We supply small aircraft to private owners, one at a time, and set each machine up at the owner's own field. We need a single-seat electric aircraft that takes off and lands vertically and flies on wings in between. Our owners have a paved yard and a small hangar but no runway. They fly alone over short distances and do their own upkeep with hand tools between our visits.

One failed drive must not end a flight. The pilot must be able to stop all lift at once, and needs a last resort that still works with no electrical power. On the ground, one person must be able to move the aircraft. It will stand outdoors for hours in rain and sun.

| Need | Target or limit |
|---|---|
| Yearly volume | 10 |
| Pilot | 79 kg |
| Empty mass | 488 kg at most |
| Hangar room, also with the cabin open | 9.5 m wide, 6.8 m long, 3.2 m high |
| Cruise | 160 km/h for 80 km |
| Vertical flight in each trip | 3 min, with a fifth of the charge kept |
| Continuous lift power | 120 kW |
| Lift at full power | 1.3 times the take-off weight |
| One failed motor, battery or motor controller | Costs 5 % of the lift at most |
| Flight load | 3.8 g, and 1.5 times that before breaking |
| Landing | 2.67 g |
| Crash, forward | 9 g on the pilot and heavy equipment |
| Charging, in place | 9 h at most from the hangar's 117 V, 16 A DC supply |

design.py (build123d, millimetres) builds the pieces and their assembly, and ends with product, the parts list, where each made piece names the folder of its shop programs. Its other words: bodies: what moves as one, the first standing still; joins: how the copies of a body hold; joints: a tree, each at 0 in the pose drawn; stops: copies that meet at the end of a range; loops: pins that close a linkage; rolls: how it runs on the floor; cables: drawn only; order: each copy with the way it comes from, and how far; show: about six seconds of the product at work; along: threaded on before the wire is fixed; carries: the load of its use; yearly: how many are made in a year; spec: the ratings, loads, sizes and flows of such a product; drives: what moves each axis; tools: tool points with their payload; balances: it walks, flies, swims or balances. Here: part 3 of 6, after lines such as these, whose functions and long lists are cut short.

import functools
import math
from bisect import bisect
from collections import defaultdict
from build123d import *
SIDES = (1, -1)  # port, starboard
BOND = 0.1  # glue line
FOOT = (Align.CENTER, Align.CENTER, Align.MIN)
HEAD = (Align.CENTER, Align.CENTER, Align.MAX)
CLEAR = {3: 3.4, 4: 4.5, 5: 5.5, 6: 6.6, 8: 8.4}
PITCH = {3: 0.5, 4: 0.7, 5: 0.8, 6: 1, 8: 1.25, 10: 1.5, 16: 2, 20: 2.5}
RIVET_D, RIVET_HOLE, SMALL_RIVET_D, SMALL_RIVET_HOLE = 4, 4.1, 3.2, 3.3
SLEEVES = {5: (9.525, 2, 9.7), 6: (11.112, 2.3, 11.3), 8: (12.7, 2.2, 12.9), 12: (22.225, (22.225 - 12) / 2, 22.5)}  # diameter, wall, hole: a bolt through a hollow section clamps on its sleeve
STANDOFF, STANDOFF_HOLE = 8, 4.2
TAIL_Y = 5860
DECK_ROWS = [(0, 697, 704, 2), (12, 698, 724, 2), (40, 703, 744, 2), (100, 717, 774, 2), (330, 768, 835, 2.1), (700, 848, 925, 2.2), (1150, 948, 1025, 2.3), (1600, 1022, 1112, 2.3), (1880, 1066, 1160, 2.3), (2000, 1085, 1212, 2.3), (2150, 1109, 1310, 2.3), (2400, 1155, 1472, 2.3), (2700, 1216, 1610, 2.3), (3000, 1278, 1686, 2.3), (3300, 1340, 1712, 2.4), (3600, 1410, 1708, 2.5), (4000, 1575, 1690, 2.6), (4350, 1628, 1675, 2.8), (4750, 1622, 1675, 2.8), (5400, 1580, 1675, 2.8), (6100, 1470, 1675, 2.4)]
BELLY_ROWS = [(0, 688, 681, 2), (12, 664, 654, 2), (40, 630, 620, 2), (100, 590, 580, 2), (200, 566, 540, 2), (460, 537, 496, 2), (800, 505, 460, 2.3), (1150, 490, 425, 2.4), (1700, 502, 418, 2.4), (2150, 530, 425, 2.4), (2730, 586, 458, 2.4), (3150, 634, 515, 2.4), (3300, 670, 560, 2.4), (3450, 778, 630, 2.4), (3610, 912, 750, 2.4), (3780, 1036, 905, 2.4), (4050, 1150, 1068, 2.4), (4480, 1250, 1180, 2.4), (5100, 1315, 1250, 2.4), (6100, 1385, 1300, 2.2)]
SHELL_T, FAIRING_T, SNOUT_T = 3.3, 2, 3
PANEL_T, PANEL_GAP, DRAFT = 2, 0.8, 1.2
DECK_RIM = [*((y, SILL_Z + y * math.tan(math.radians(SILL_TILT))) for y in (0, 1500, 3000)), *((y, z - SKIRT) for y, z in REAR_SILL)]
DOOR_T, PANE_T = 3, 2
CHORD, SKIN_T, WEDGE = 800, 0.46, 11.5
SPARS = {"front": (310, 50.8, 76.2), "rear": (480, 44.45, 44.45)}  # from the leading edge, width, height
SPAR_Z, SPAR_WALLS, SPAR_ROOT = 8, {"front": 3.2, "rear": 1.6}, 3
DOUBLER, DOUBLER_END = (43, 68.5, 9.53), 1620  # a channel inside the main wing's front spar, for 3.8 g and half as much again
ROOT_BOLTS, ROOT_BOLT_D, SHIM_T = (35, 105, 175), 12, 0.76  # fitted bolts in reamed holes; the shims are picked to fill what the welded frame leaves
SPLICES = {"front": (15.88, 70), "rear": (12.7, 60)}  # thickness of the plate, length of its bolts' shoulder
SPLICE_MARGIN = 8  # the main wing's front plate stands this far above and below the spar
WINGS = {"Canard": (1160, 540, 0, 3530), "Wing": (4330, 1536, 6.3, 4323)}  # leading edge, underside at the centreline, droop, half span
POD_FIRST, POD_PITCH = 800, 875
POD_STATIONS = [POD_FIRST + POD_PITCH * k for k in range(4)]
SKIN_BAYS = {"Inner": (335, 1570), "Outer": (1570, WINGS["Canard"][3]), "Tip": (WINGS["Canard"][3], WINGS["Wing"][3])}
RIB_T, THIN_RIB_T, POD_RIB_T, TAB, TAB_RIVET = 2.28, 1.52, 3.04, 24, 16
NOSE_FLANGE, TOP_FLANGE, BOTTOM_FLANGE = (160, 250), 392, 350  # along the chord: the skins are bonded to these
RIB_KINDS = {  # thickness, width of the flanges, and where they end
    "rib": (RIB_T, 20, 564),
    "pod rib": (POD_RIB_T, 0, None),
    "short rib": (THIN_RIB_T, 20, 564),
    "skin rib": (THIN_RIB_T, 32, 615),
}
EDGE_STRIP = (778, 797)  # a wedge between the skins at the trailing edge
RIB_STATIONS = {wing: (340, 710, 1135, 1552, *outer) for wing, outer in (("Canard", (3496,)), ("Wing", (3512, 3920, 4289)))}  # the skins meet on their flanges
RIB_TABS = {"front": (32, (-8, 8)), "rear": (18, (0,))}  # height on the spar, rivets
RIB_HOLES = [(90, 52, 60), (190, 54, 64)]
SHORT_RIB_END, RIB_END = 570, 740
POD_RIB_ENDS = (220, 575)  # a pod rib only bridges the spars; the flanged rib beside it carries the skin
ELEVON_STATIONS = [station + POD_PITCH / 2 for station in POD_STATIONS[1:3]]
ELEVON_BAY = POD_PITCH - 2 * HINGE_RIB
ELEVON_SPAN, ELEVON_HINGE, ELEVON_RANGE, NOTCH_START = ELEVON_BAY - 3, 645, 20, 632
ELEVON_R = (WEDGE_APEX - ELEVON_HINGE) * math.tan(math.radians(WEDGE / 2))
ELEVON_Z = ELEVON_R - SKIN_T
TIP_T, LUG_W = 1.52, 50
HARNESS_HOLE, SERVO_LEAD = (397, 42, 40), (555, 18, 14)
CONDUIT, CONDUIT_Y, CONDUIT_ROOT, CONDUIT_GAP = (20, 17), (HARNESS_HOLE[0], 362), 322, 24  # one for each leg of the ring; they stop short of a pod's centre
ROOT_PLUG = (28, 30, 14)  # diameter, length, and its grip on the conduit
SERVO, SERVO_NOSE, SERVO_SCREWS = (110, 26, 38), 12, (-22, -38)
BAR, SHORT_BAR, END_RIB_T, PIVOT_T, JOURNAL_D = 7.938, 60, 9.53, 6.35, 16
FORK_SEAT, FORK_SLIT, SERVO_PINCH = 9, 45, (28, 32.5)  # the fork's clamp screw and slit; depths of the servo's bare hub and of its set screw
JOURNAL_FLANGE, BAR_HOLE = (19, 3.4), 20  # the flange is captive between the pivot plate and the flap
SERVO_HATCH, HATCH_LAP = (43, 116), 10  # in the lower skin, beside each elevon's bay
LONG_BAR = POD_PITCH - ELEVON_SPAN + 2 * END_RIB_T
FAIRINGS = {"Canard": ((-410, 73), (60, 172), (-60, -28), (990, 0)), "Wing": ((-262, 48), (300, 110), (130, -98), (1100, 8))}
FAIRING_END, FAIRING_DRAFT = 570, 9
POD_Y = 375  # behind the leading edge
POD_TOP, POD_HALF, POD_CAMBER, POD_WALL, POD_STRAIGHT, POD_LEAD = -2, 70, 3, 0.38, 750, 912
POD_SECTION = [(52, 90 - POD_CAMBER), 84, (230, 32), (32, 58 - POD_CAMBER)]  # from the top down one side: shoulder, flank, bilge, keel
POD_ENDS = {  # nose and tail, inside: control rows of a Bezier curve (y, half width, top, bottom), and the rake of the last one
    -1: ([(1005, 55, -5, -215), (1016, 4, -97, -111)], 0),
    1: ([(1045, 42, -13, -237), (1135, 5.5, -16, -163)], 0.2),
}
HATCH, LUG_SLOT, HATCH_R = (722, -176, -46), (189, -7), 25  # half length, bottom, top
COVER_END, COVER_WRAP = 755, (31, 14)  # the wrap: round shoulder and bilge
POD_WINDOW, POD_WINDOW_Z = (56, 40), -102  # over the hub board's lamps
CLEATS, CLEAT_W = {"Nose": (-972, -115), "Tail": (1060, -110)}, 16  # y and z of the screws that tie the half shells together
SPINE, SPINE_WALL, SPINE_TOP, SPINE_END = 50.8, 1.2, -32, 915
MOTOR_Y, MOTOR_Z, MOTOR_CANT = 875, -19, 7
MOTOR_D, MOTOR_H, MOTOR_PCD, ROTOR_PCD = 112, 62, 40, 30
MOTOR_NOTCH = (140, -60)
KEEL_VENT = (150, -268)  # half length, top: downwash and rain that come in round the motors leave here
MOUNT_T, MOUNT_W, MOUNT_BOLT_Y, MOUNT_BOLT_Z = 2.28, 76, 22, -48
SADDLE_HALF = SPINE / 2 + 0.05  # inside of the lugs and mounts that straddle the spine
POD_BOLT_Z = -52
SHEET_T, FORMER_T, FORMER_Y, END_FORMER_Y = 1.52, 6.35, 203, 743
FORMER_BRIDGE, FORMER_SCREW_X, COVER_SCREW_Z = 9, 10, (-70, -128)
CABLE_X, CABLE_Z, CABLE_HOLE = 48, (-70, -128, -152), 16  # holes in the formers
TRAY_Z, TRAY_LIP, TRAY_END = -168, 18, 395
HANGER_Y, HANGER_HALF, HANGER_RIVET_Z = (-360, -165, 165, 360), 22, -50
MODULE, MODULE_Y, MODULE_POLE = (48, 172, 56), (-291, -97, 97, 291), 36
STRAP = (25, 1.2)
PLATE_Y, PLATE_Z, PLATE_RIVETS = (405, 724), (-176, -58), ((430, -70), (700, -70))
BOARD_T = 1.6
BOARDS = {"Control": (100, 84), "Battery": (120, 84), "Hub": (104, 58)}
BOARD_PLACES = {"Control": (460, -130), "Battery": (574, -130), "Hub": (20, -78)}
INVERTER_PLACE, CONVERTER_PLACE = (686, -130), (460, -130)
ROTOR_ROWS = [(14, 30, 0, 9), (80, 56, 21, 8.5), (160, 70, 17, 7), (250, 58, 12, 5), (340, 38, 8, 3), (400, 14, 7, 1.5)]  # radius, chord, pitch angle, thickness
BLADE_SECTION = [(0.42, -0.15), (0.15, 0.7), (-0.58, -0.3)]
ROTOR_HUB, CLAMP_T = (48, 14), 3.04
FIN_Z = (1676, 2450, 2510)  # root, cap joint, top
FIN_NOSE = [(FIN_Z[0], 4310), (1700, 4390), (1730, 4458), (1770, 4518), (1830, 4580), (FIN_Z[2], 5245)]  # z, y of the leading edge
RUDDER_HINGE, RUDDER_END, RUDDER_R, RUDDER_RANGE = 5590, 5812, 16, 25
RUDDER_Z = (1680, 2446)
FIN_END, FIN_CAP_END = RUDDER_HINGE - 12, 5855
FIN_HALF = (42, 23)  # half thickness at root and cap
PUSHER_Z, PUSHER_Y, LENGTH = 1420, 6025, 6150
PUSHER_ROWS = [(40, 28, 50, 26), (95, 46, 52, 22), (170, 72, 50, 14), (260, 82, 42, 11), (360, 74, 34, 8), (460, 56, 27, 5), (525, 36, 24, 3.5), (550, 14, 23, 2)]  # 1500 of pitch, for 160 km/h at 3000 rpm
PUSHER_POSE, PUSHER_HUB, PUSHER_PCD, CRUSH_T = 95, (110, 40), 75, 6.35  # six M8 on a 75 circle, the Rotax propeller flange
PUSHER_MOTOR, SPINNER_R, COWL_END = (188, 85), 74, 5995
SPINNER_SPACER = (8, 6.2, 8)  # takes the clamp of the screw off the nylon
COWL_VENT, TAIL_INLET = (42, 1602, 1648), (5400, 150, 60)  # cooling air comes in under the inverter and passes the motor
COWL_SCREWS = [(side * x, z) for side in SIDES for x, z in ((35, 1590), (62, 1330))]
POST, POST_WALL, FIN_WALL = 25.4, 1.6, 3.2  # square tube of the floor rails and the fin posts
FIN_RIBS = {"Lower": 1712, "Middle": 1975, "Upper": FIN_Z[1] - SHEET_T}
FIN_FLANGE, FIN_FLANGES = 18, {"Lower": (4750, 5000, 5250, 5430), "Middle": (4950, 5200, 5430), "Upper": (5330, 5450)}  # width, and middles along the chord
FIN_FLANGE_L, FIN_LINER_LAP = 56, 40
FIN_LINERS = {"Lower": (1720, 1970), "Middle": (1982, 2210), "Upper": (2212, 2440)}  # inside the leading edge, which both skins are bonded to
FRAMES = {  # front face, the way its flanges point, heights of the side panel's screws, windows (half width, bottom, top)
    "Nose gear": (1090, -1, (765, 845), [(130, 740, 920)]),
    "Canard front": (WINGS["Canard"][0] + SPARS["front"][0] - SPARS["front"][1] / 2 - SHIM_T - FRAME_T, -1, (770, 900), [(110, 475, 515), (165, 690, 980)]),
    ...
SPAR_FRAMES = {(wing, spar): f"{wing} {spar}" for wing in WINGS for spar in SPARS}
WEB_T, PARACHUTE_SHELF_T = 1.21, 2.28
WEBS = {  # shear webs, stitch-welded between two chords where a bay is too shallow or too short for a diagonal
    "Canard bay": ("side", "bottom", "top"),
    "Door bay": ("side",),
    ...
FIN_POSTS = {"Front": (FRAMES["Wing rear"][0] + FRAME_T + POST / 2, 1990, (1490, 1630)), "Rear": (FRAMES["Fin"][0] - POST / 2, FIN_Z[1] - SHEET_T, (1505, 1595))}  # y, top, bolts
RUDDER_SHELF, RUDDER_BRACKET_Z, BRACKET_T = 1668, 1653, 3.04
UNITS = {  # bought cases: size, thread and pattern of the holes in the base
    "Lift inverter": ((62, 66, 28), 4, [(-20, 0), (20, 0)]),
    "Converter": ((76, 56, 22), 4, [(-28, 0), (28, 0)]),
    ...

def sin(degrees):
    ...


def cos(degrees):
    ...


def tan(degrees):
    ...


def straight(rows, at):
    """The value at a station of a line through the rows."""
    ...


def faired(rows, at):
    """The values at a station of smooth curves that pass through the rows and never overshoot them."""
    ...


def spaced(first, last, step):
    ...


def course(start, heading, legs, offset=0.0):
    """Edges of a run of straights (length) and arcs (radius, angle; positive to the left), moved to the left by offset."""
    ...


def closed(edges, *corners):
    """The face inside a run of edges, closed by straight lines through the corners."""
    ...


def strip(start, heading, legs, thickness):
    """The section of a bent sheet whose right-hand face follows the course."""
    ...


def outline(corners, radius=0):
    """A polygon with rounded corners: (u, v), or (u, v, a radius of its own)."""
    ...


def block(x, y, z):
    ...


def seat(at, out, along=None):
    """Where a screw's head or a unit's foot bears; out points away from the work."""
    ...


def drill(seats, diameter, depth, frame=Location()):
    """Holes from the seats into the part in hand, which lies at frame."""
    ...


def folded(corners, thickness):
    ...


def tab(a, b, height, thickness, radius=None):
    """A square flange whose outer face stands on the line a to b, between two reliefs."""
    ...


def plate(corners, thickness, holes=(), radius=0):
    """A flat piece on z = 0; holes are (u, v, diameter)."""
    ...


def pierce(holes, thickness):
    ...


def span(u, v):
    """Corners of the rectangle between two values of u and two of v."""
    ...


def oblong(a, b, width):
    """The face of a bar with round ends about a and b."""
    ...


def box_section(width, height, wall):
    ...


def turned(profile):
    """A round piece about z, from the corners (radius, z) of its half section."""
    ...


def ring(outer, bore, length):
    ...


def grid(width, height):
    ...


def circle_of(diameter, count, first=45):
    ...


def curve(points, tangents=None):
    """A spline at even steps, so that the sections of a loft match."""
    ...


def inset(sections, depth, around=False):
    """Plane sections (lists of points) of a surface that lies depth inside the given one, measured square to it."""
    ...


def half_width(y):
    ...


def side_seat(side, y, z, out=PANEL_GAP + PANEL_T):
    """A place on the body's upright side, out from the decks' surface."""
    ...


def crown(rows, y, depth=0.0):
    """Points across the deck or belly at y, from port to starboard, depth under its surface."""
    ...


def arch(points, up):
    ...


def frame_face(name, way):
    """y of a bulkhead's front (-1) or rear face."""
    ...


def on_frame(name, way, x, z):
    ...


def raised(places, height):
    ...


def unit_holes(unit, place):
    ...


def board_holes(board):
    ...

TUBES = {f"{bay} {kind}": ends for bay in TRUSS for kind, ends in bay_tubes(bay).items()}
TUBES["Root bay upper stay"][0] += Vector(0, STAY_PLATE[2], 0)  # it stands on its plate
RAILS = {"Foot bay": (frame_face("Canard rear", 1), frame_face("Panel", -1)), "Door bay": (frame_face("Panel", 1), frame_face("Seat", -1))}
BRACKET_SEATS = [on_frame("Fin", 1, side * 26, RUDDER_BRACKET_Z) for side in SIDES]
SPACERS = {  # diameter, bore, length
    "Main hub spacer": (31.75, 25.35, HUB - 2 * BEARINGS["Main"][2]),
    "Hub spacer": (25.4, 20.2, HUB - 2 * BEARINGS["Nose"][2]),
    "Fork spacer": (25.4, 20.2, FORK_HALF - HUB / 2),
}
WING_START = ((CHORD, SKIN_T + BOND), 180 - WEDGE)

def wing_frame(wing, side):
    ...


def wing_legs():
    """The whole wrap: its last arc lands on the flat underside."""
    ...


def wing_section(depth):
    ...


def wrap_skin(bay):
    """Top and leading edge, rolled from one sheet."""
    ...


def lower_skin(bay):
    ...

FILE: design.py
def make_inner_wrap_skin():
    return wrap_skin("Inner")


def make_outer_wrap_skin():
    return wrap_skin("Outer")


def make_tip_wrap_skin():
    return wrap_skin("Tip")


def make_inner_lower_skin():
    return lower_skin("Inner")


def make_outer_lower_skin():
    return lower_skin("Outer")


def make_tip_lower_skin():
    return lower_skin("Tip")


def make_wing_tip():
    with BuildPart() as tip:
        extrude(Plane.YZ * closed(course(*WING_START, wing_legs(), -SKIN_T), (CHORD, -SKIN_T)), TIP_T / 2, both=True)
    return tip.part


def flap_course(radius, chord):
    """Round the hinge at the origin, from the trailing edge on +u and back to it."""
    edge = SKIN_T + BOND
    half = math.degrees(math.asin(radius / math.hypot(chord, edge)) - math.atan2(edge, chord))
    flat = math.sqrt(chord**2 + edge**2 - radius**2)
    return (chord, edge), 180 - half, [flat, (radius, 180 + 2 * half), flat]


def flap_skin(radius, chord, length):
    with BuildPart() as skin:
        extrude(strip(*flap_course(radius, chord), SKIN_T), length / 2, both=True)
        for end in SIDES:  # the drive bar comes in through the nose
            add(block((-2 * radius, 4), (-2 * radius, BAR / 2 + 0.5), (end * (length / 2 - END_RIB_T - 0.5), end * length)), mode=Mode.SUBTRACT)
    return skin.part


def make_elevon():
    return flap_skin(ELEVON_R, CHORD - ELEVON_HINGE, ELEVON_SPAN)


def fairing_frame(wing, side):
    """The half wing's frame with z outward along the span."""
    return wing_frame(wing, side) * seat((0, 0, 0), (side, 0, 0), (0, side, 0))


def fairing_root(wing):
    """The body's flat side, in the port fairing's frame: the canard's fairing lies on the side panel, the wing's on the rear deck."""
    y, z, droop, _ = WINGS[wing]
    place = Plane(side_seat(1, y, z, PANEL_GAP + PANEL_T + BOND))
    if droop:
        a, b, c = (Vector(half_width(v) - (w - faired(DECK_RIM, v)[0]) * tan(DRAFT) + 2 * BOND, v, w) for v, w in ((y - 270, z), (y + 1100, z), (y - 270, z + 50)))
        place = Plane(a, z_dir=(b - a).cross(c - a))
    return Plane(fairing_frame(wing, 1).inverse() * place.location)


@functools.cache
def fairing_outlines(wing):
    """Matching points round the wing's section and round the long teardrop on the body."""
    nose, crest, keel, tail = FAIRINGS[wing]
    fine = [edge @ (k / 12) for edge in course(*WING_START, wing_legs(), -1.5) for k in range(12)] + [Vector(CHORD, -2.5)]
    lead, pairs = min(range(len(fine)), key=lambda k: fine[k].X), []
    for angle in range(-90, 91, 6):
        share = 1 - cos(angle)
        u = fine[lead].X + (CHORD + 1 - fine[lead].X) * share
        v = straight([(p.X, p.Y) for p in (fine[lead::-1] if angle <= 0 else fine[lead:])], u) - math.copysign(1.5, angle) * share**4
        peak, end = (crest, tail[1] + 4) if angle <= 0 else (keel, tail[1] - 4)
        x = nose[0] + (tail[0] - nose[0]) * share
        y = nose[1] + (peak[1] - nose[1]) * math.sqrt(1 - ((peak[0] - x) / (peak[0] - nose[0])) ** 2) if x < peak[0] else peak[1] + (end - peak[1]) * ((x - peak[0]) / (tail[0] - peak[0])) ** 1.6
        pairs.append((Vector(u, v), Vector(x, y)))
    return pairs


def fairing_section(wing, share):
    """Points inside the port fairing, from the body (0) to its outer end (1)."""
    root, left = fairing_root(wing), 1 - share
    points = [point + (teardrop - point) * (0.9 * left**2 + 0.1 * left) for point, teardrop in fairing_outlines(wing)]
    points.append((points[0] + points[-1]) / 2 + Vector(0.4 * (points[0] - points[-1]).length, 0))
    points = inset([points, [point + Vector(0, 0, 1) for point in points]], -FAIRING_DRAFT * left, around=True)[0]
    return [point + Vector(0, 0, FAIRING_END * share + left * (root.origin - point).dot(root.z_dir) / root.z_dir.Z) for point in points]


def fairing_ring(points):
    return Wire([curve(points[:-1]), Edge.make_three_point_arc(points[-2], points[-1], points[0])])


@functools.cache
def root_fairing(wing):
    sections = [fairing_section(wing, share) for share in spaced(-0.2, 1.2, 0.2)]
    outer, inner = ([fairing_ring(points) for points in inset(sections, -wall, around=True)[1:-1]] for wall in (FAIRING_T, 0))
    walls = [face for rings in (outer, inner) for face in Shell.make_loft(rings).faces()]
    with BuildPart() as fairing:
        add(Solid(Shell([*walls, *(Face(outer[k], [inner[k]]) for k in (0, -1))])))
        split(bisect_by=Plane.ZX.offset(FAIRINGS[wing][2][1] - FAIRING_DRAFT - FAIRING_T + 0.3))  # the rim's keel is flat
    return fairing.part


def make_port_canard_fairing():
    return root_fairing("Canard")


def make_starboard_canard_fairing():
    return mirror(root_fairing("Canard"), Plane.YZ)


def make_port_wing_fairing():
    return root_fairing("Wing")


def make_starboard_wing_fairing():
    return mirror(root_fairing("Wing"), Plane.YZ)


# ---------------------------------------------------------------- wing structure and servos


def ribs_of(wing):
    """From the root out: kind, station of the web's back, and the way its tabs point (1 outboard)."""
    hinged = [x + way * (ELEVON_BAY / 2) - RIB_T * (way < 0) for x in ELEVON_STATIONS for way in SIDES]
    ribs = [(kind, x, 1) for kind, stations in (("skin rib", RIB_STATIONS[wing]), ("rib", hinged), ("short rib", ELEVON_STATIONS)) for x in stations]
    return sorted(ribs + [("pod rib", x + way * SADDLE_HALF, way) for x in POD_STATIONS for way in SIDES], key=lambda rib: rib[1])


def spar_face(spar):
    """The way that the spar's riveted face looks."""
    return -1 if spar == "front" else 1


def spar_rivets(spar, ribs):
    """Seats on the spar, whose axis is x."""
    way = spar_face(spar)
    return [seat((x + out * TAB_RIVET, way * SPARS[spar][1] / 2, z), (0, way, 0)) for _, x, out in ribs for z in RIB_TABS[spar][1]]


def spar_bolts(spar):
    return [seat((x, SPARS[spar][1] / 2, 0), (0, 1, 0)) for x in ROOT_BOLTS]


def make_spar(wing, spar):
    _, width, height = SPARS[spar]
    with BuildPart() as beam:
        extrude(Plane.YZ.offset(SPAR_ROOT) * box_section(width, height, SPAR_WALLS[spar]), WINGS[wing][3] - SPAR_ROOT)
        drill(spar_bolts(spar), SLEEVES[ROOT_BOLT_D][2], width)
        drill(spar_rivets(spar, ribs_of(wing)), RIVET_HOLE, SPAR_WALLS[spar] + 1)
    return beam.part


DOUBLER_PLACE = Pos(0, SPARS["front"][1] / 2 - SPAR_WALLS["front"] - BOND, 0) * Rot(90, 0, 0)  # its back lies on the spar's rear wall


def make_spar_doubler():
    deep, height, wall = DOUBLER
    with BuildPart() as doubler:
        extrude(Plane.YZ.offset(SPAR_ROOT) * (outline(span((-height / 2, height / 2), (0, deep))) - outline(span((wall - height / 2, height / 2 - wall), (wall, deep)))), DOUBLER_END - SPAR_ROOT)
        drill(spar_bolts("front"), SLEEVES[ROOT_BOLT_D][2], deep, DOUBLER_PLACE)
    return doubler.part


def make_root_shim():
    return plate(span((ROOT_BOLTS[0] - 20, ROOT_BOLTS[-1] + 20), (-20, 20)), SHIM_T, [(x, 0, ROOT_BOLT_D + 0.5) for x in ROOT_BOLTS], 4)

def make_splice_plate(wing, spar):
    droop, height = WINGS[wing][2], SPARS[spar][2]
    lean = lambda side, x, z: (side * (x * cos(droop) + z * sin(droop)), z * cos(droop) - x * sin(droop))
    margin = SPLICE_MARGIN * ((wing, spar) == ("Wing", "front"))
    tip, levels = ROOT_BOLTS[-1] + 22, (SPAR_Z - margin, SPAR_Z + height + margin)
    corners = [corner for side in SIDES for corner in ((0, levels[side < 0] / cos(droop)), *(lean(side, tip, z) for z in levels[::side]))]
    return plate(corners, SPLICES[spar][0], [(*lean(side, x, SPAR_Z + height / 2), ROOT_BOLT_D) for side in SIDES for x in ROOT_BOLTS], 8)


@functools.cache
def make_port_rib(kind):
    """Drawn from the side. It slides over both spars, and the tabs out of its windows are riveted to them."""
    ends = POD_RIB_ENDS if kind == "pod rib" else (-50, SHORT_RIB_END if kind == "short rib" else RIB_END)
    thickness, wide, last = RIB_KINDS[kind]
    top = sorted((p.X, p.Y) for edge in course(*WING_START, wing_legs(), SKIN_T + BOND)[:6] for p in (edge @ (k / 12) for k in range(12)))
    holes = [(y, HARNESS_HOLE[1], CONDUIT[0] + 0.3) for y in CONDUIT_Y] + [(ELEVON_HINGE, ELEVON_Z, BAR_HOLE)] * (kind == "rib")
    holes += ([SERVO_LEAD] if kind == "pod rib" else RIB_HOLES) + [(ELEVON_HINGE + u, ELEVON_Z, CLEAR[4]) for u in SERVO_SCREWS if kind == "rib"]
    with BuildPart() as rib:
        extrude(wing_section(SKIN_T + BOND), thickness)
        add(block(ends, (-50, 150), (0, thickness)), mode=Mode.INTERSECT)
        for spar, (y, width, height) in SPARS.items():
            way, middle, (tall, rivets) = spar_face(spar), SPAR_Z + height / 2, RIB_TABS[spar]
            if kind == "pod rib":
                extrude(outline([(y - LUG_W / 2, 2), (y - LUG_W / 2, POD_BOLT_Z - 16, 14), (y + LUG_W / 2, POD_BOLT_Z - 16, 14), (y + LUG_W / 2, 2)]), thickness)
                holes.append((y, POD_BOLT_Z, CLEAR[8]))
            extrude(Pos(y, middle) * outline(grid(width + 0.2, height + 0.2), 1), thickness, mode=Mode.SUBTRACT)
            tab((y + way * width / 2, middle + way * tall / 2), (y + way * width / 2, middle - way * tall / 2), TAB, thickness, 3 * min(thickness, RIB_T))
            drill([seat((y + way * width / 2, middle + z, TAB_RIVET), (-way, 0, 0)) for z in rivets], RIVET_HOLE, thickness + 1)
        if wide:
            tab((BOTTOM_FLANGE, BOND), (last, BOND), wide, thickness)
            for fore, aft in (NOSE_FLANGE, (TOP_FLANGE, last)):
                tab((aft, straight(top, aft)), (fore, straight(top, fore)), wide, thickness)
        pierce(holes, thickness)
    return rib.part


def make_starboard_rib(kind):
    return mirror(make_port_rib(kind), Plane.XY)


def under_top(y):
    """Height of what is bonded under the top skin's straight run."""
    return WING_START[0][1] + (CHORD - y) * tan(WEDGE) - (SKIN_T + BOND) / cos(WEDGE)


EDGE_SECTION = [*((y, BOND) for y in EDGE_STRIP), *((y, round(under_top(y), 2)) for y in EDGE_STRIP[::-1])]
EDGE_STRIPS = {  # from and to, along the span
    "Inner": (SKIN_BAYS["Inner"][0], ELEVON_STATIONS[0] - ELEVON_BAY / 2),
    "Middle": (ELEVON_STATIONS[0] + ELEVON_BAY / 2, ELEVON_STATIONS[1] - ELEVON_BAY / 2),
    **{wing: (ELEVON_STATIONS[1] + ELEVON_BAY / 2, sizes[3]) for wing, sizes in WINGS.items()},
}
CONDUITS = {  # place along the chord, length, and the stations where one starts
    "Root": (CONDUIT_Y[0], POD_FIRST - CONDUIT_GAP - CONDUIT_ROOT, [CONDUIT_ROOT]),
    "Bay": (CONDUIT_Y[0], POD_PITCH - 2 * CONDUIT_GAP, [x + CONDUIT_GAP for x in POD_STATIONS[:-1]]),
    "Return": (CONDUIT_Y[1], POD_STATIONS[-1] - CONDUIT_GAP - CONDUIT_ROOT, [CONDUIT_ROOT]),
}


def make_edge_strip(name):
    first, last = EDGE_STRIPS[name]
    with BuildPart() as wedge:
        extrude(Plane.YZ * outline(EDGE_SECTION), (last - first) / 2, both=True)
    return wedge.part


def make_conduit(name):
    return ring(*CONDUIT, CONDUITS[name][1])


def make_root_plug():
    """Plug and socket, mated; the socket's boot is shrunk and bonded onto the conduit."""
    diameter, length, grip = ROOT_PLUG
    return turned([(0, -length), (diameter / 2 - 3, -length), (diameter / 2, 6 - length), (diameter / 2, grip), (CONDUIT[0] / 2 + 0.1, grip), (CONDUIT[0] / 2 + 0.1, 0), (0, 0)])


def make_cove():
    """Closes the wing in front of an elevon."""
    web, lip = SHORT_RIB_END + 1, SHORT_RIB_END + 19
    with BuildPart() as cove:
        extrude(Plane.YZ * folded([(lip, under_top(lip)), (web, under_top(web)), (web, BOND), (lip, BOND)], SKIN_T), ELEVON_SPAN / 2, both=True)
    return cove.part


def make_end_rib(radius, chord):
    """A slit fork round the drive bar; a screw through both draws it tight."""
    with BuildPart() as rib:
        extrude(closed(course(*flap_course(radius, chord), SKIN_T + BOND / 2)), END_RIB_T / 2, both=True)
        add(block((-radius, 80), (-radius, radius), (-END_RIB_T, END_RIB_T)), mode=Mode.INTERSECT)
        add(block((-radius, BAR / 2 + 0.05), (-BAR / 2 - 0.02, BAR / 2 + 0.02), (-END_RIB_T, END_RIB_T)), mode=Mode.SUBTRACT)
        extrude(oblong((0, 0), (FORK_SLIT, 0), 3), END_RIB_T, both=True, mode=Mode.SUBTRACT)
        add(block((-radius, 4), (-2 * radius, -FORK_SEAT), (-END_RIB_T, END_RIB_T)), mode=Mode.SUBTRACT)
        drill([FORK_SCREW], 4, 2 * radius)
        drill([FORK_SCREW], CLEAR[4], FORK_SEAT)
    return rib.part


FORK_SCREW = seat((0, -FORK_SEAT, 0), (0, -1, 0))
FLAPS = {"Elevon": (ELEVON_R, CHORD - ELEVON_HINGE), "Rudder": (RUDDER_R, RUDDER_END - RUDDER_HINGE)}
BARS = {"Short bar": (SHORT_BAR, [END_RIB_T / 2]), "Long bar": (LONG_BAR, [END_RIB_T / 2, LONG_BAR - END_RIB_T / 2])}


def bar_seats(name):
    return [seat((0, BAR / 2, z), (0, 1, 0)) for z in BARS[name][1]]


def make_bar(name):
    with BuildPart() as bar:
        extrude(outline(grid(BAR, BAR), 0.3), BARS[name][0])
        drill(bar_seats(name), 4.1, BAR)
    return bar.part


def make_journal():
    with BuildPart() as journal:
        Cylinder(JOURNAL_D / 2, PIVOT_T, align=FOOT)
        Cylinder(JOURNAL_FLANGE[0] / 2, JOURNAL_FLANGE[1], align=HEAD)
        extrude(outline(grid(BAR + 0.2, BAR + 0.2)), PIVOT_T, both=True, mode=Mode.SUBTRACT)
    return journal.part


def make_servo_cover():
    return plate(grid(SERVO_HATCH[0] + HATCH_LAP, SERVO_HATCH[1] + 2 * HATCH_LAP), SKIN_T)


def make_pivot_plate():
    return plate(span((SERVO_SCREWS[1] - 7, SERVO_NOSE + 1), (-SERVO[1] / 2, SERVO[1] / 2)), PIVOT_T, [(0, 0, JOURNAL_D + 0.3), *((u, 0, 4) for u in SERVO_SCREWS)], 8)


def make_servo_case():
    """Its mounting face lies on z = 0."""
    with BuildPart() as case:
        extrude(outline(span((SERVO_NOSE - SERVO[0], SERVO_NOSE), (-SERVO[1] / 2, SERVO[1] / 2)), 5), -SERVO[2])
        add(servo_hub(0.05), mode=Mode.SUBTRACT)
        add(block((-SERVO_NOSE, SERVO_NOSE), (-SERVO[1], SERVO[1]), (-SERVO[2], -SERVO_PINCH[0])), mode=Mode.SUBTRACT)
        drill([Pos(u, 0) for u in SERVO_SCREWS], 4, 9)
    return case.part


def servo_hub(play):
    steps = [(8, 0), (8, play - 12), (10, play - 12), (10, -play - 26), (8, -play - 26), (8, -SERVO[2])]
    return turned([(0, 0), *((r + play, z) for r, z in steps), (0, -SERVO[2])])


def make_servo_output():
    with BuildPart() as output:
        add(servo_hub(0))
        extrude(outline(grid(BAR + 0.04, BAR + 0.04), 0.3), -SERVO[2], mode=Mode.SUBTRACT)
        drill([SERVO_GRUB], 4, 6)
    return output.part


SERVO_GRUB = seat((BAR / 2 + 5, 0, -SERVO_PINCH[1]), (1, 0, 0))


# ---------------------------------------------------------------- pod skin and rotors


SHOULDER_R = POD_SECTION[0][0]
SHOULDER_Z = POD_TOP - 1 - SHOULDER_R
COVER_HALF = POD_HALF + BOND + POD_WALL
FORMER_STATIONS = [end * y for end in SIDES for y in (FORMER_Y, END_FORMER_Y)]


def pod_start(angle, proud=0.0):
    """Start and heading of a course down the starboard side, from that angle up the shoulder."""
    return (SHOULDER_R - POD_HALF - (SHOULDER_R + proud) * cos(angle), SHOULDER_Z + (SHOULDER_R + proud) * sin(angle)), 270 - angle


def pod_seats(side, stations=FORMER_STATIONS):
    return [seat((POD_HALF if side > 0 else -COVER_HALF, y, z), (side, 0, 0)) for y in stations for z in COVER_SCREW_Z]


def make_pod_cover():
    (shoulder_r, _), flank, (bilge_r, _), _ = POD_SECTION
    proud = COVER_HALF - POD_HALF
    with BuildPart() as cover:
        extrude(Plane.XZ * strip(*pod_start(COVER_WRAP[0], proud), [(shoulder_r + proud, COVER_WRAP[0]), flank, (bilge_r + proud, COVER_WRAP[1])], POD_WALL), COVER_END, both=True)
        drill(pod_seats(-1), CLEAR[3], 3)
        extrude(Plane.YZ * Pos(0, POD_WINDOW_Z) * outline(grid(*POD_WINDOW), 6), -2 * POD_HALF, mode=Mode.SUBTRACT)
    return cover.part


def make_pod_window():
    return plate(grid(*(size + 2 * HATCH_LAP for size in POD_WINDOW)), PANE_T)


def pod_end_sections(end, wall):
    """The starboard half's section, shrinking row by row toward the nose (-1) or tail, and running on past the seam."""
    edges = course(*pod_start(POD_SECTION[0][1]), POD_SECTION, POD_WALL)
    full = (POD_STRAIGHT, POD_HALF - POD_WALL, POD_TOP - POD_WALL, (edges[-1] @ 1).Y)
    rows, rake = POD_ENDS[end]

    def skin(point, t):
        run, half, top, bottom = (sum(math.comb(3, i) * t**i * (1 - t) ** (3 - i) * value for i, value in enumerate(column)) for column in zip(full, (POD_LEAD, *full[1:]), *rows))
        x, z = point.X * half / full[1], top + (bottom - top) * (point.Y - full[2]) / (full[3] - full[2])
        return Vector(x, run + (rake * (z - top) + 0.1 * x) * t * t, z)

    def place(edge, u, t):
        point, axis = edge @ u, Vector(-0.1 * t * t, 1, -rake * t * t).normalized()
        inward = (skin(point + edge % u, t) - skin(point, t)).cross(axis).normalized()
        run = skin(point, t + 0.01) - skin(point, t - 0.01)
        slope = run.dot(inward) / run.dot(axis)
        return skin(point, t) - (inward * (math.hypot(1, slope) - t * t * slope) - axis * t * t) * wall

    def part(edge, t):
        a, middle, b = (place(edge, u, t) for u in (0, 0.5, 1))
        weight = (edge % 0).dot(edge % 0.5)
        return Edge.make_bezier(a, (middle * (1 + weight) - (a + b) / 2) / weight, b, weights=[1, weight, 1])

    sections = []
    for t in spaced(0, 1, 0.1):
        parts = [part(edge, t) for edge in edges]
        ends = [parts[0] @ 0, parts[-1] @ 1]
        past = [point + Vector(1, (0.1 + rake * way * tan(POD_CAMBER)) * t * t, way * tan(POD_CAMBER)) * (8 - point.X) for point, way in zip(ends, SIDES)]
        sections.append(Wire([*parts, *(Edge.make_line(*pair) for pair in (*zip(ends, past), past))]))
    return sections if end > 0 else [section.mirror(Plane.XZ) for section in sections]


@functools.cache
def pod_form(wall=0.0):
    """The punch that a half shell is pressed on, grown by the wall."""
    ends = [pod_end_sections(end, wall) for end in SIDES]
    faces = [face for sections in ends for face in (*Shell.make_loft(sections).faces(), Face(sections[-1]))]
    for a, middle, b in ((edge @ 0, edge @ 0.5, edge @ 1) for edge in ends[1][0].edges()):
        side = Edge.make_three_point_arc(a, middle, b) if (a + b - middle * 2).length > 0.1 else Edge.make_line(a, b)
        faces.append(Face.extrude(side, (0, 2 * POD_STRAIGHT, 0)))
    return Solid(Shell(faces))


def pod_openings(side):
    """Seen from the side: for both motors, for the wing's lugs, for the cooling air, and to starboard the hatch."""
    (width, bottom), (slot, sill), (half, *levels) = MOTOR_NOTCH, LUG_SLOT, HATCH
    motors = [outline(span((end * MOTOR_Y - width / 2, end * MOTOR_Y + width / 2), (bottom, 30)), 18) for end in SIDES]
    return [*motors, outline(span((-slot, slot), (sill, 30)), 10), outline(span((-KEEL_VENT[0], KEEL_VENT[0]), (-300, KEEL_VENT[1])), 10)] + [outline(span((-half, half), levels), HATCH_R)] * (side < 0)


@functools.cache
def cleat_seats(name):
    """On the port and the starboard shell's outer face."""
    at, normal = min(pod_form(POD_WALL).find_intersection_points(Axis((0, *CLEATS[name]), (-1, 0, 0))), key=lambda hit: hit[0].X)
    return {side: seat((-side * at.X, at.Y, at.Z), (-side * normal.X, normal.Y, normal.Z)) for side in SIDES}


def cleat_plane(name):
    """Through both screws: u runs to port, v toward the pod's end."""
    screw = Plane(cleat_seats(name)[1])
    return Plane((0, screw.origin.Y, screw.origin.Z), x_dir=(1, 0, 0), z_dir=Vector(1, 0, 0).cross(screw.z_dir))


def make_cleat(name):
    """A bent strap across the seam, tapped for a screw from each side."""
    place = cleat_plane(name).location
    screw = Plane(place.inverse() * cleat_seats(name)[1]).offset(-POD_WALL - 0.4)
    half = [screw.origin + Vector(-screw.z_dir.Y, screw.z_dir.X) * run for run in (-6, 12)]
    with BuildPart() as cleat:
        extrude(folded([(side * p.X, p.Y) for side in SIDES for p in half[::side]], MOUNT_T), CLEAT_W / 2, both=True)
        drill(cleat_seats(name).values(), 3, 5, place)
    return cleat.part


def pod_shell_seats(side):
    return pod_seats(side, FORMER_STATIONS if side > 0 else (-END_FORMER_Y, END_FORMER_Y)) + [cleat_seats(name)[side] for name in CLEATS]


@functools.cache
def pod_blank():
    with BuildPart() as blank:
        add(pod_form(POD_WALL))
        split(bisect_by=Plane.YZ.offset(-BOND), keep=Keep.BOTTOM)
        add(pod_form(), mode=Mode.SUBTRACT)
    return blank.part


def pod_shell(side):
    blank = pod_blank() if side < 0 else mirror(pod_blank(), Plane.YZ)
    with BuildPart() as shell:
        add(blank)
        for opening in pod_openings(side):
            extrude(Plane.YZ * opening, 100, both=True, mode=Mode.SUBTRACT)
        drill(pod_shell_seats(side), CLEAR[3], 5)
    return shell.part


def make_port_pod_shell():
    return pod_shell(1)


def make_starboard_pod_shell():
    return pod_shell(-1)


def blade(rows):
    """A blade along +x that pulls toward +z when it turns anticlockwise about z."""
    sections = []
    for radius, chord, angle, thickness in rows:
        plane = Plane((radius, 0, 0), x_dir=(0, cos(angle), sin(angle)), z_dir=(1, 0, 0))
        sections.append(plane * Wire.make_polygon([(u * chord, v * thickness) for u, v in BLADE_SECTION]))
    return Solid.make_loft(sections)


@functools.cache
def make_anticlockwise_rotor():
    with BuildPart() as rotor:
        Cylinder(ROTOR_HUB[0] / 2, ROTOR_HUB[1], align=FOOT)
        with Locations((0, 0, ROTOR_HUB[1] / 2)), PolarLocations(0, 2):
            add(blade(ROTOR_ROWS))
        Hole(5.05)  # the motor's pilot
        with Locations(*circle_of(ROTOR_PCD, 4)):
            Hole(CLEAR[4] / 2)
    return rotor.part


def make_clockwise_rotor():
    return mirror(make_anticlockwise_rotor(), Plane.XZ)


# ---------------------------------------------------------------- pod structure and drive

SPINE_Z = SPINE_TOP - SPINE / 2
SHEET_X = SPINE / 2 + SHEET_T  # outer face of what is riveted to the spine's starboard side


def starboard(x, y, z, end=-1):
    """A seat that looks to starboard; its u runs toward the pod's nose (-1) or tail."""
    return seat((-x, y, z), (-1, 0, 0), (0, end, 0))


MOUNT_BOLTS = [(end * MOTOR_Y + way * MOUNT_BOLT_Y, MOUNT_BOLT_Z) for end in SIDES for way in SIDES]
POD_BOLTS = [(y - POD_Y, POD_BOLT_Z) for y, _, _ in SPARS.values()]
TRAY_RIVETS = [(y, HANGER_RIVET_Z) for y in HANGER_Y]
SIDE_RIVETS = TRAY_RIVETS + [(end * y, z) for end in (-1, 1) for y, z in PLATE_RIVETS]
FORMER_SEATS = [Pos(side * FORMER_SCREW_X, y, SPINE_TOP) for side in SIDES for y in FORMER_STATIONS]
SPINE_HOLES = [  # seats, diameter, depth
    ([starboard(SPINE / 2, y, z) for y, z in MOUNT_BOLTS], SLEEVES[5][2], SPINE),
    ([starboard(SPINE / 2, y, z) for y, z in POD_BOLTS], SLEEVES[8][2], SPINE),
    ([starboard(SPINE / 2, y, z) for y, z in SIDE_RIVETS], RIVET_HOLE, SPINE_WALL + 1),
    (FORMER_SEATS, SMALL_RIVET_HOLE, SPINE_WALL + 1),
]


def make_spine():
    with BuildPart() as spine:
        extrude(Plane.ZX * box_section(SPINE, SPINE, SPINE_WALL), SPINE_END, both=True)
        for holes in SPINE_HOLES:
            drill(*holes, Pos(0, 0, SPINE_Z))
    return spine.part


MOTOR_SEAT = Pos(0, 0, MOTOR_Z) * Rot(0, MOTOR_CANT, 0)


def make_motor_mount():
    """Its top leans to port; turned end for end it leans to starboard."""
    half, foot = SADDLE_HALF + MOUNT_T, MOUNT_BOLT_Z - 10
    with BuildPart() as mount:
        extrude(Plane.XZ * folded([(half, foot), *((side * half, MOTOR_Z - side * half * tan(MOTOR_CANT)) for side in SIDES), (-half, foot)], MOUNT_T), MOUNT_W / 2, both=True)
        drill([MOTOR_SEAT * Pos(u, v) for u, v in circle_of(MOTOR_PCD, 4)], CLEAR[5], MOUNT_T + 1)
        drill([starboard(half, way * MOUNT_BOLT_Y, MOUNT_BOLT_Z) for way in SIDES], CLEAR[5], 2 * half)
    return mount.part


def outrunner_stator(diameter, height, thread, holes):
    """Base, bearing tower and wound teeth."""
    core, top = diameter / 2 - 7, height - 13
    with BuildPart() as stator:
        add(turned([(10, 0), (0.42 * diameter, 0), (0.42 * diameter, 10), (17, 10), (17, 12), (core, 12), (core, top), (7.55, top), (7.55, 4), (10, 4)]))
        with Locations((0, 0, 11)), PolarLocations(core, 12):
            Box(diameter / 3, 4, height, align=FOOT, mode=Mode.SUBTRACT)
        drill([seat((u, v, 0), (0, 0, -1)) for u, v in holes], thread, 10)
    return stator.part


def outrunner_bell(diameter, height, boss, pad, thread, holes):
    """Magnet ring, spoked top and shaft, with the rotor's pad at z = pad and its 10 mm pilot."""
    r, top = diameter / 2, height - 13
    with BuildPart() as bell:
        add(turned([(0, 1), (9.5, 1), (9.5, 3.9), (7.5, 3.9), (7.5, top + 0.1), (10, top + 0.1), (10, top + 3), (r - 6, top + 3), (r - 6, 11), (r, 11), (r, top + 5), (r - 4, top + 9), (boss / 2, top + 9), (boss / 2, pad), (5, pad), (5, pad + 7), (4, pad + 8), (0, pad + 8)]))
        drill([Pos(u, v, top + 9) for u, v in circle_of(r + boss / 2 - 4, 8)], r - boss / 2 - 14, 6)
        drill([Pos(u, v, pad) for u, v in holes], thread, 2.5 * thread)
    return bell.part


def make_lift_motor_stator():
    return outrunner_stator(MOTOR_D, MOTOR_H, 5, circle_of(MOTOR_PCD, 4))


def make_lift_motor_bell():
    return outrunner_bell(MOTOR_D, MOTOR_H, 44, MOTOR_H, 4, circle_of(ROTOR_PCD, 4))


def make_clamp_plate():
    with BuildPart() as clamp:
        Cylinder(22, CLAMP_T, align=FOOT)
        pierce([(u, v, CLEAR[4]) for u, v in circle_of(ROTOR_PCD, 4)], CLAMP_T)
    return clamp.part


def former_face(kind, side):
    """A mid former reaches through the hatch to the cover."""
    return COVER_HALF - POD_WALL if (kind, side) == ("Mid", -1) else POD_HALF - POD_WALL


def former_holes(kind):
    """Seats, diameter and depth of the holes in a former's edges."""
    skins = [([seat((side * former_face(kind, side), z, 0), (side, 0, 0)) for z in COVER_SCREW_Z], 3, former_face(kind, side) - CABLE_X - 7) for side in SIDES]
    return [*skins, ([seat((side * FORMER_SCREW_X, SPINE_TOP + FORMER_BRIDGE, 0), (0, 1, 0)) for side in SIDES], SMALL_RIVET_HOLE, FORMER_BRIDGE)]


def make_former(kind):
    """A horseshoe over the spine, drawn from the front."""
    top, foot, slot, corners = -14, -210, 34, []
    for side in SIDES:
        face = former_face(kind, side)
        half = [(17, SPINE_TOP + FORMER_BRIDGE, 3), (17, top, 3), (face, top, 44), (face, -143, 50), (48, foot, 4), (slot, foot, 4), (slot, -114, 0), (face - 14, -108, 0), (face - 14, -90, 0), (slot, -84, 0), (slot, SPINE_TOP, 4)]
        corners += [(side * u, v, r) for u, v, r in half[::side]]
    with BuildPart() as frame:
        with BuildSketch():
            add(outline(corners))
            with Locations(*((side * CABLE_X, z) for side in SIDES for z in CABLE_Z)):
                Circle(CABLE_HOLE / 2, mode=Mode.SUBTRACT)
        extrude(amount=FORMER_T / 2, both=True)
        for holes in former_holes(kind):
            drill(*holes)
    return frame.part


BUSHES = {  # hole, and the thickness of what it is in
    "Cable bush": (CABLE_HOLE, FORMER_T),
    "Web grommet": (HARNESS_HOLE[2], WEB_T),
    "Skin grommet": (HARNESS_HOLE[2], SKIN_T),
    "Lead grommet": (SERVO_LEAD[2], SKIN_T),
    "Rib grommet": (SERVO_LEAD[2], POD_RIB_T),
    "Shelf grommet": (SERVO_LEAD[2], PARACHUTE_SHELF_T),
}


def make_cable_bush(name):
    r, half = (size / 2 for size in BUSHES[name])
    lip = [(r, half), (r + 0.7, half), (r + 0.7, half + 1.2), (r - 1.5, half + 1.2)]
    return turned([*lip, *((u, -v) for u, v in lip[::-1])])


POD_INLET = seat((0, 0, TRAY_Z - SHEET_T), (0, 0, -1), (1, 0, 0))  # the charger's plug comes in through the keel's vent


def make_tray():
    """A trough for the battery modules, on four pierced hangers; a fifth tongue carries the hub board."""
    floor, rail, top = TRAY_Z - SHEET_T, TRAY_Z + TRAY_LIP, HANGER_RIVET_Z + 10
    (y, z), (length, height) = BOARD_PLACES["Hub"], BOARDS["Hub"]
    fore, aft, low, high = y - length / 2 - 3, y + length / 2 + 3, z - height / 2 - 3, z + height / 2 + 3
    tongues = [[(v - HANGER_HALF, rail, 3), (v - HANGER_HALF, top, 6), (v + HANGER_HALF, top, 6), (v + HANGER_HALF, rail, 3)] for v in HANGER_Y]
    tongues.insert(2, [(fore, rail, 3), (fore, high, 4), (aft, high, 4), (aft, low, 4), (-fore, low, 3), (-fore, rail, 3)])
    with BuildPart() as tray:
        extrude(Plane.XZ * folded([(-SHEET_X, top), (-SHEET_X, floor), (SHEET_X, floor), (SHEET_X, rail)], SHEET_T), TRAY_END, both=True)
        extrude(Plane.YZ * outline([(-TRAY_END - 1, rail), *sum(tongues, []), (TRAY_END + 1, rail), (TRAY_END + 1, 0), (-TRAY_END - 1, 0)]), -POD_HALF, mode=Mode.SUBTRACT)
        drill([starboard(SHEET_X, *rivet) for rivet in TRAY_RIVETS], RIVET_HOLE, 3)
        drill([starboard(SHEET_X, y + u, z + v) for u, v in board_holes("Hub")], STANDOFF_HOLE, 3)
        drill([starboard(SHEET_X, v, w) for v in HANGER_Y for w in (-96, -118, -140)] + [starboard(SHEET_X, u, v - 132) for u, v in grid(32, 24)], 16, 3)
        drill(unit_holes("Charge socket", POD_INLET), CLEAR[4], 3)
    return tray.part


def equipment_seat(end, place, side=-1):
    """On the equipment plate at one end of the pod, on its starboard or port face."""
    return starboard(SHEET_X, end * place[0], place[1], end) if side < 0 else seat((-SPINE / 2, end * place[0], place[1]), (1, 0, 0), (0, end, 0))


def make_equipment_plate():
    """Drawn from the side; turned over, it serves the pod's other end."""
    holes = [(y, z, RIVET_HOLE) for y, z in PLATE_RIVETS]
    holes += [(BOARD_PLACES[board][0] + u, BOARD_PLACES[board][1] + v, STANDOFF_HOLE) for board in ("Control", "Battery") for u, v in board_holes(board)]
    holes += [(y + u, z + v, CLEAR[4]) for unit, (y, z) in (("Lift inverter", INVERTER_PLACE), ("Converter", CONVERTER_PLACE)) for u, v in UNITS[unit][2]]
    return plate(span(PLATE_Y, PLATE_Z), SHEET_T, [*holes, (*BOARD_PLACES["Battery"], 60)], 4)


def make_board(board):
    return plate(grid(*BOARDS[board]), BOARD_T, [(u, v, 3.2) for u, v in board_holes(board)], 3)


def make_battery_module():
    with BuildPart() as module:
        extrude(Plane.XZ * outline(span((-MODULE[0] / 2, MODULE[0] / 2), (0, MODULE[2])), 3), MODULE[1] / 2, both=True)
    return module.part


def make_battery_strap():
    width, thickness = STRAP
    inside = outline([(SHEET_X, -SHEET_T), (SHEET_X, TRAY_LIP + 3), (MODULE[0] / 2, MODULE[2]), (-MODULE[0] / 2, MODULE[2]), (-SHEET_X, TRAY_LIP + 3), (-SHEET_X, -SHEET_T)], 3).outer_wire()
    with BuildPart() as strap:
        extrude(Plane.XZ * Face(inside.offset_2d(thickness), [inside]), width / 2, both=True)
    return strap.part


# ---------------------------------------------------------------- fin, rudder and pusher


def fin_side(z, end=FIN_END + 15):
    """Points of the fin's port side at a height, from the leading edge aft."""
    nose, half = faired(FIN_NOSE, z)[0], straight(list(zip(FIN_Z, FIN_HALF)), z)
    crest, points = nose + 0.4 * (FIN_END - nose), []
    for angle in range(0, 91, 9):
        y = nose + (end - nose) * (1 - cos(angle))
        x = half * math.sqrt(1 - ((crest - y) / (crest - nose)) ** 2) if y < crest else half - (half - RUDDER_R - 3) * ((y - crest) / (FIN_END - crest)) ** 2
        points.append(Vector(x if y < RUDDER_HINGE + 10 else straight([(FIN_END, RUDDER_R + 3), (FIN_CAP_END, 2.5)], y), y, z))
    return points


def fin_sections(heights, depth):
    """Whole sections, from the port trailing edge round the nose."""
    return inset([[*side[:0:-1], *(Vector(-p.X, p.Y, p.Z) for p in side)] for side in map(fin_side, heights)], depth)


def foil_wire(points):
    return Wire([curve(points), Edge.make_line(points[-1], points[0])])


@functools.cache
def fin_form(depth):
    """The port half, running on past the seam."""
    heights, sections = [FIN_Z[0] + rise for rise in (-8, 8, 25, 45, 70, 100, 140, 190, 260, 350, 460, 570, 680, 790)], []
    for points in fin_sections(heights, depth):
        half = points[: len(points) // 2 + 1]
        corners = [half[-1], half[-1] + Vector(-8, -0.8, 0), Vector(-8, half[0].Y, half[0].Z), half[0]]
        sections.append(Wire([curve(half, [half[1] - half[0], Vector(-1, -0.1, 0) * half[-2].X]), *(Edge.make_line(a, b) for a, b in zip(corners, corners[1:]))]))
    return Solid.make_loft(sections)


@functools.cache
def make_port_fin_skin():
    with BuildPart() as skin:
        add(fin_form(0))
        add(block((BOND, 100), (4000, FIN_END), (FIN_Z[0], FIN_Z[1] - 2 * BOND)), mode=Mode.INTERSECT)
        add(fin_form(FAIRING_T), mode=Mode.SUBTRACT)
    return skin.part


def make_starboard_fin_skin():
    return mirror(make_port_fin_skin(), Plane.YZ)


def liner_place(level):
    """Its z runs up the leading edge."""
    foot, head = (Vector(0, faired(FIN_NOSE, z)[0], z) for z in FIN_LINERS[level])
    return seat(foot, head - foot, (1, 0, 0))


def make_fin_liner(level):
    place, (low, high) = liner_place(level), FIN_LINERS[level]
    band = [(faired(FIN_NOSE, z)[0] + FIN_LINER_LAP, z) for z in spaced(low, high, 60)]
    half = fin_form(FAIRING_T + BOND) & Solid.extrude(Plane.YZ * outline([*band, (4000, high), (4000, low)]), (100, 0, 0))
    with BuildPart() as liner:
        add(place.inverse() * half)
        mirror(about=Plane.YZ)
    return liner.part


FIN_CAP = Plane((0, FIN_END, FIN_Z[1]), x_dir=(cos(27), sin(27), 0), z_dir=(0, 0, 1))  # it lies across the printer's corners


def make_fin_cap():
    def form(depth, angles):
        sections = []
        for angle in angles:
            side = fin_side(FIN_Z[1] + (FIN_Z[2] - FIN_Z[1]) * sin(angle) / sin(80), FIN_CAP_END - 36 * depth)
            side = [Vector(p.X * math.sqrt(cos(angle)) - depth * min(k / 3, 1), p.Y + 5 * depth * (1 - k / 10), p.Z) for k, p in enumerate(side)]
            sections.append(foil_wire([FIN_CAP.to_local_coords(p) for p in (*side[:0:-1], *(Vector(-p.X, p.Y, p.Z) for p in side))]))
        return Solid.make_loft(sections)

    with BuildPart() as cap:
        add(form(0, (0, 20, 40, 60, 80)))
        add(form(3, (-2, 20, 40, 60)), mode=Mode.SUBTRACT)
    return cap.part


def make_rudder():
    return flap_skin(RUDDER_R, RUDDER_END - RUDDER_HINGE, RUDDER_Z[1] - RUDDER_Z[0])


def post_ends(post):
    return FIN_POSTS[post][2][0] - 20, FIN_POSTS[post][1]


def post_holes(post):
    return [seat((0, POST / 2, z - post_ends(post)[0]), (0, 1, 0)) for z in FIN_POSTS[post][2]]


def make_fin_post(post):
    foot, top = post_ends(post)
    with BuildPart() as tube:
        extrude(box_section(POST, POST, FIN_WALL), top - foot)
        drill(post_holes(post), SLEEVES[6][2], POST)
    return tube.part


def make_fin_rib(level):
    """Its origin lies on the rudder's hinge line, and it is fitted flanges down. The upper one caps the rear post and reaches over the rudder."""
    z = FIN_RIBS[level]
    inside = max(section(fin_form(FAIRING_T), Plane.XY.offset(z + SHEET_T)).edges(), key=lambda edge: (edge @ 0.5).X)
    side = [inside @ share for share in spaced(0.03, 0.97, 0.04)]
    with BuildPart() as rib:
        flanks = [curve([Vector(way * (p.X - BOND), p.Y - RUDDER_HINGE) for p in side]) for way in SIDES]
        extrude(Face(Wire([*flanks, *(Edge.make_line(flanks[0] @ end, flanks[1] @ end) for end in (0, 1))])), SHEET_T, dir=(0, 0, 1))
        add(block((-50, 50), (-RUDDER_R - 4, 50), (0, SHEET_T)), mode=Mode.SUBTRACT)
        edge = sorted((p.Y - RUDDER_HINGE, p.X - BOND) for p in side)
        for y in FIN_FLANGES[level]:
            for way in SIDES:
                tab(*((way * straight(edge, v), v) for v in (y - RUDDER_HINGE - end * way * FIN_FLANGE_L / 2 for end in SIDES)), FIN_FLANGE, SHEET_T)
        if level == "Upper":
            extrude(oblong((0, -30), (0, 0), 30), SHEET_T)
            pierce([(0, 0, BAR_HOLE), *((0, v, CLEAR[4]) for v in SERVO_SCREWS)], SHEET_T)
        for y, top, _ in FIN_POSTS.values():
            if top > z:
                extrude(Pos(0, y - RUDDER_HINGE) * outline(grid(POST + 0.2, POST + 0.2), 1), SHEET_T, mode=Mode.SUBTRACT)
    return rib.part


def make_rudder_bracket():
    """Drawn from the side, about the rudder's hinge line; the servo hangs under its shelf."""
    wall = frame_face("Fin", 1) - RUDDER_HINGE
    with BuildPart() as bracket:
        extrude(Plane.YZ * folded([(18, 0), (wall, 0), (wall, RUDDER_BRACKET_Z - RUDDER_SHELF - 24)], BRACKET_T), 36, both=True)
        drill(raised(BRACKET_SEATS, BRACKET_T), CLEAR[3], BRACKET_T, Pos(0, RUDDER_HINGE, RUDDER_SHELF))
        extrude(outline(span((-20, 20), (10, 48)), 5), -BRACKET_T)
        drill([Pos(0, -u) for u in SERVO_SCREWS], CLEAR[4], BRACKET_T)
        drill([Pos()], BAR_HOLE, BRACKET_T)
    return bracket.part


PUSHER = on_frame("Tail", 1, 0, PUSHER_Z)
PUSHER_PAD = PUSHER_Y - PUSHER_HUB[1] / 2 - TAIL_Y
PUSHER_BOLTS = circle_of(PUSHER_PCD, 6, 0)


def make_pusher_motor_stator():
    return outrunner_stator(*PUSHER_MOTOR, 8, PUSHER_BOLTS)


def make_pusher_motor_bell():
    return outrunner_bell(*PUSHER_MOTOR, 100, PUSHER_PAD, 8, PUSHER_BOLTS)

def make_propeller():
    with BuildPart() as propeller:
        Cylinder(PUSHER_HUB[0] / 2, PUSHER_HUB[1])
        with PolarLocations(0, 3):
            add(blade(PUSHER_ROWS))
        Hole(5.05)
        with Locations(*PUSHER_BOLTS):
            Hole(CLEAR[8] / 2)
    return propeller.part


def make_crush_plate():
    with BuildPart() as crush:
        Cylinder(50, CRUSH_T, align=FOOT)
        pierce([(0, 0, 6), *((u, v, CLEAR[8]) for u, v in PUSHER_BOLTS)], CRUSH_T)
    return crush.part


def make_spinner():
    """Its column stands on the crush plate at z = 0, held by one screw through the tip."""
    base, tip, r = -PUSHER_HUB[1] - CRUSH_T - 2, LENGTH - PUSHER_Y - PUSHER_HUB[1] / 2 - CRUSH_T, SPINNER_R
    with BuildPart() as spinner:
        add(turned([(r - 2.5, base), (r, base), (r - 3, 22, 160), (8, tip), (5.5, tip), (5.5, 8), (4.15, 8), (4.15, 0), (18, 0), (9, 14), (9, tip - 5.5), (r - 5.5, 21, 158)]))
        with Locations((0, 0, base)), PolarLocations(r, 3):
            Box(50, 62, -base - 1, align=FOOT, mode=Mode.SUBTRACT)
    return spinner.part


def make_spinner_spacer():
    return ring(*SPINNER_SPACER)


def make_tail_cowl():
    """Open at the rear, where the motor's cooling air leaves."""

    def section(y, depth):
        share = (y - TAIL_Y) / (COWL_END - TAIL_Y)
        wide, tall = 1 - 0.11 * share - 0.14 * share**3, 1 - 0.45 * share**3
        top, bottom = ([Vector(p.X * wide, y - TAIL_Y, (p.Z - PUSHER_Z + 30) * tall - 30) for p in crown(rows, TAIL_Y, depth)] for rows in (DECK_ROWS, BELLY_ROWS))
        return Wire([arch(top, Vector(0, 0, 1)), Edge.make_line(top[-1], bottom[-1]), arch(bottom[::-1], Vector(0, 0, -1)), Edge.make_line(bottom[0], top[0])])

    bosses = [seat((x, 0, z - PUSHER_Z), (0, -1, 0)) for x, z in COWL_SCREWS]
    with BuildPart() as cowl:
        add(Solid.make_loft([section(y, 0) for y in spaced(TAIL_Y, COWL_END, 34)]))
        add(Solid.make_loft([section(y, 3.5 + 7 * ((y - TAIL_Y) / (COWL_END - TAIL_Y)) ** 2) for y in spaced(TAIL_Y + 2.5, COWL_END, 34)]), mode=Mode.SUBTRACT)
        drill([seat((0, 0, 0), (0, -1, 0))], PUSHER_MOTOR[0] + 8, 3)
        add(block((-COWL_VENT[0], COWL_VENT[0]), (-1, 3), [z - PUSHER_Z for z in COWL_VENT[1:]]), mode=Mode.SUBTRACT)
        with Locations(*bosses):
            Cylinder(5.5, 14, align=HEAD)
        drill(bosses, 3.3, 12)
    return cowl.part


# ---------------------------------------------------------------- bill of materials

SIDE_NAMES = {1: "Port", -1: "Starboard"}
PIECES = {}


def made(material, finish, *names, **more):
    for name in names:
        PIECES[name] = {"folder": name.lower().replace(" ", "_"), "material": material, "finish": finish, **more}


def bought(name, what, material, finish, grams, threads=(), **more):
    PIECES[name] = {"bought": what, "material": material, "finish": finish, "grams": grams, **({"threads": threads} if threads else {}), **more}


def handed(*kinds):
    return [f"{side} {kind}" for side in SIDE_NAMES.values() for kind in kinds]


def thread(d, first, last, holes=((0, 0),), male=False, pitch=None):
    return [{"male": male, "d": d, "pitch": pitch or PITCH[d], "from": [u, v, first], "to": [u, v, last]} for u, v in holes]


def standard(kind, code, d, length=None):
    size = f"M{d}x{length}" if length else f"M{d}"
    PIECES[f"{kind} {size}"] = {"bought": f"{code} {size}"}
    return f"{kind} {size}"


cap = functools.partial(standard, "Cap screw", "ISO4762")
button = functools.partial(standard, "Button screw", "ISO7380")
grub = functools.partial(standard, "Set screw", "ISO4026")
nut = functools.partial(standard, "Lock nut", "ISO7040")
washer = functools.partial(standard, "Washer", "ISO7089")

SHEET, ALLOY, STEEL, CHROMOLY = "aluminium 5052-H32", "aluminium 6061-T6", "structural steel S355", "alloy steel 42CrMo4"
made("ASA", "white plastic", "Nose deck", "Canopy shell", "Rear deck", "Front belly", "Step belly", "Tail belly", "Parachute cover", "Door frame", *handed("canard fairing", "wing fairing", "fin skin"))
made("ASA", "black plastic", *handed("front panel", "rear panel", "tail panel"))
made(SHEET, "black paint", "Pod cover", *handed("pod shell"))
made("acrylic", "clear", "Bubble", "Door pane", "Pod window")
made("PA12", "white paint", "Nose cap", "Fin cap", "Tail cowl")
made("PA12", "black paint", "Chin", "Spinner")
made("PA12", "white plastic", "Journal", *(f"{level} fin liner" for level in FIN_LINERS))
made("FR4", "green plastic", *(f"{board} board" for board in BOARDS))
made(SHEET, "white paint", *(f"{bay} {skin} skin" for bay in SKIN_BAYS for skin in ("wrap", "lower")), "Wing tip", "Cove", "Servo cover", *FLAPS)
made(SHEET, "aluminium", *(f"{name} bulkhead" for name in FRAMES), *handed(*RIB_KINDS), *(f"{level} fin rib" for level in FIN_RIBS))
made(SHEET, "aluminium", "Panel splice", "Battery shelf", "Floor", "Seat shell", "Rudder bracket", "Motor mount", "Tray", "Equipment plate")
made(SHEET, "aluminium", "Panel batten", "Node gusset", "Console", "Root shim", *(f"{bay} {face} web" for bay in WEBS for face in WEBS[bay]), *(f"{end} cleat" for end in CLEATS))
made(ALLOY, "aluminium", "Bridle post", "Belt lug", "Belt beam", "Spar doubler", *(f"{name} edge strip" for name in EDGE_STRIPS))
made(ALLOY, "aluminium", *TUBES, *(f"{bay} rail" for bay in RAILS), *(f"{name} spar" for name in SPAR_FRAMES.values()), *(f"{post} fin post" for post in FIN_POSTS), *SPACERS)
made(ALLOY, "aluminium", "Spine", "Mid former", "End former", "Pivot plate", *(f"{flap} end rib" for flap in FLAPS), "Saddle", "Hoop sleeve", "Keel plate", "Leg pad", "Stay plate", "Head tube", "Gusset")
made(ALLOY, "aluminium", "Canopy bow", "Hinge arm", "Hinge lug", "Strut pad", "Canopy rest", "Crush plate")
BOLT_SLEEVES = {"Mount sleeve": (5, SPINE), "Post sleeve": (6, POST), "Pod sleeve": (8, SPINE), **{f"{spar.title()} root sleeve": (ROOT_BOLT_D, width) for spar, (_, width, _) in SPARS.items()}}
made(ALLOY, "aluminium", "Cross tube", *BOLT_SLEEVES)
made(ALLOY, "black paint", "Clamp plate")
made("aluminium 7075-T6", "aluminium", *(f"{name} splice plate" for name in SPAR_FRAMES.values()))
made(CHROMOLY, "zinc steel", *BARS)
made(CHROMOLY, "black paint", "Main leg")
made("stainless steel 304", "stainless steel", "Latch hook", "Brake disc", "Thrust washer")
made(STEEL, "black paint", "Gear hoop", "Foot plate", "Caliper plate", "Fork")
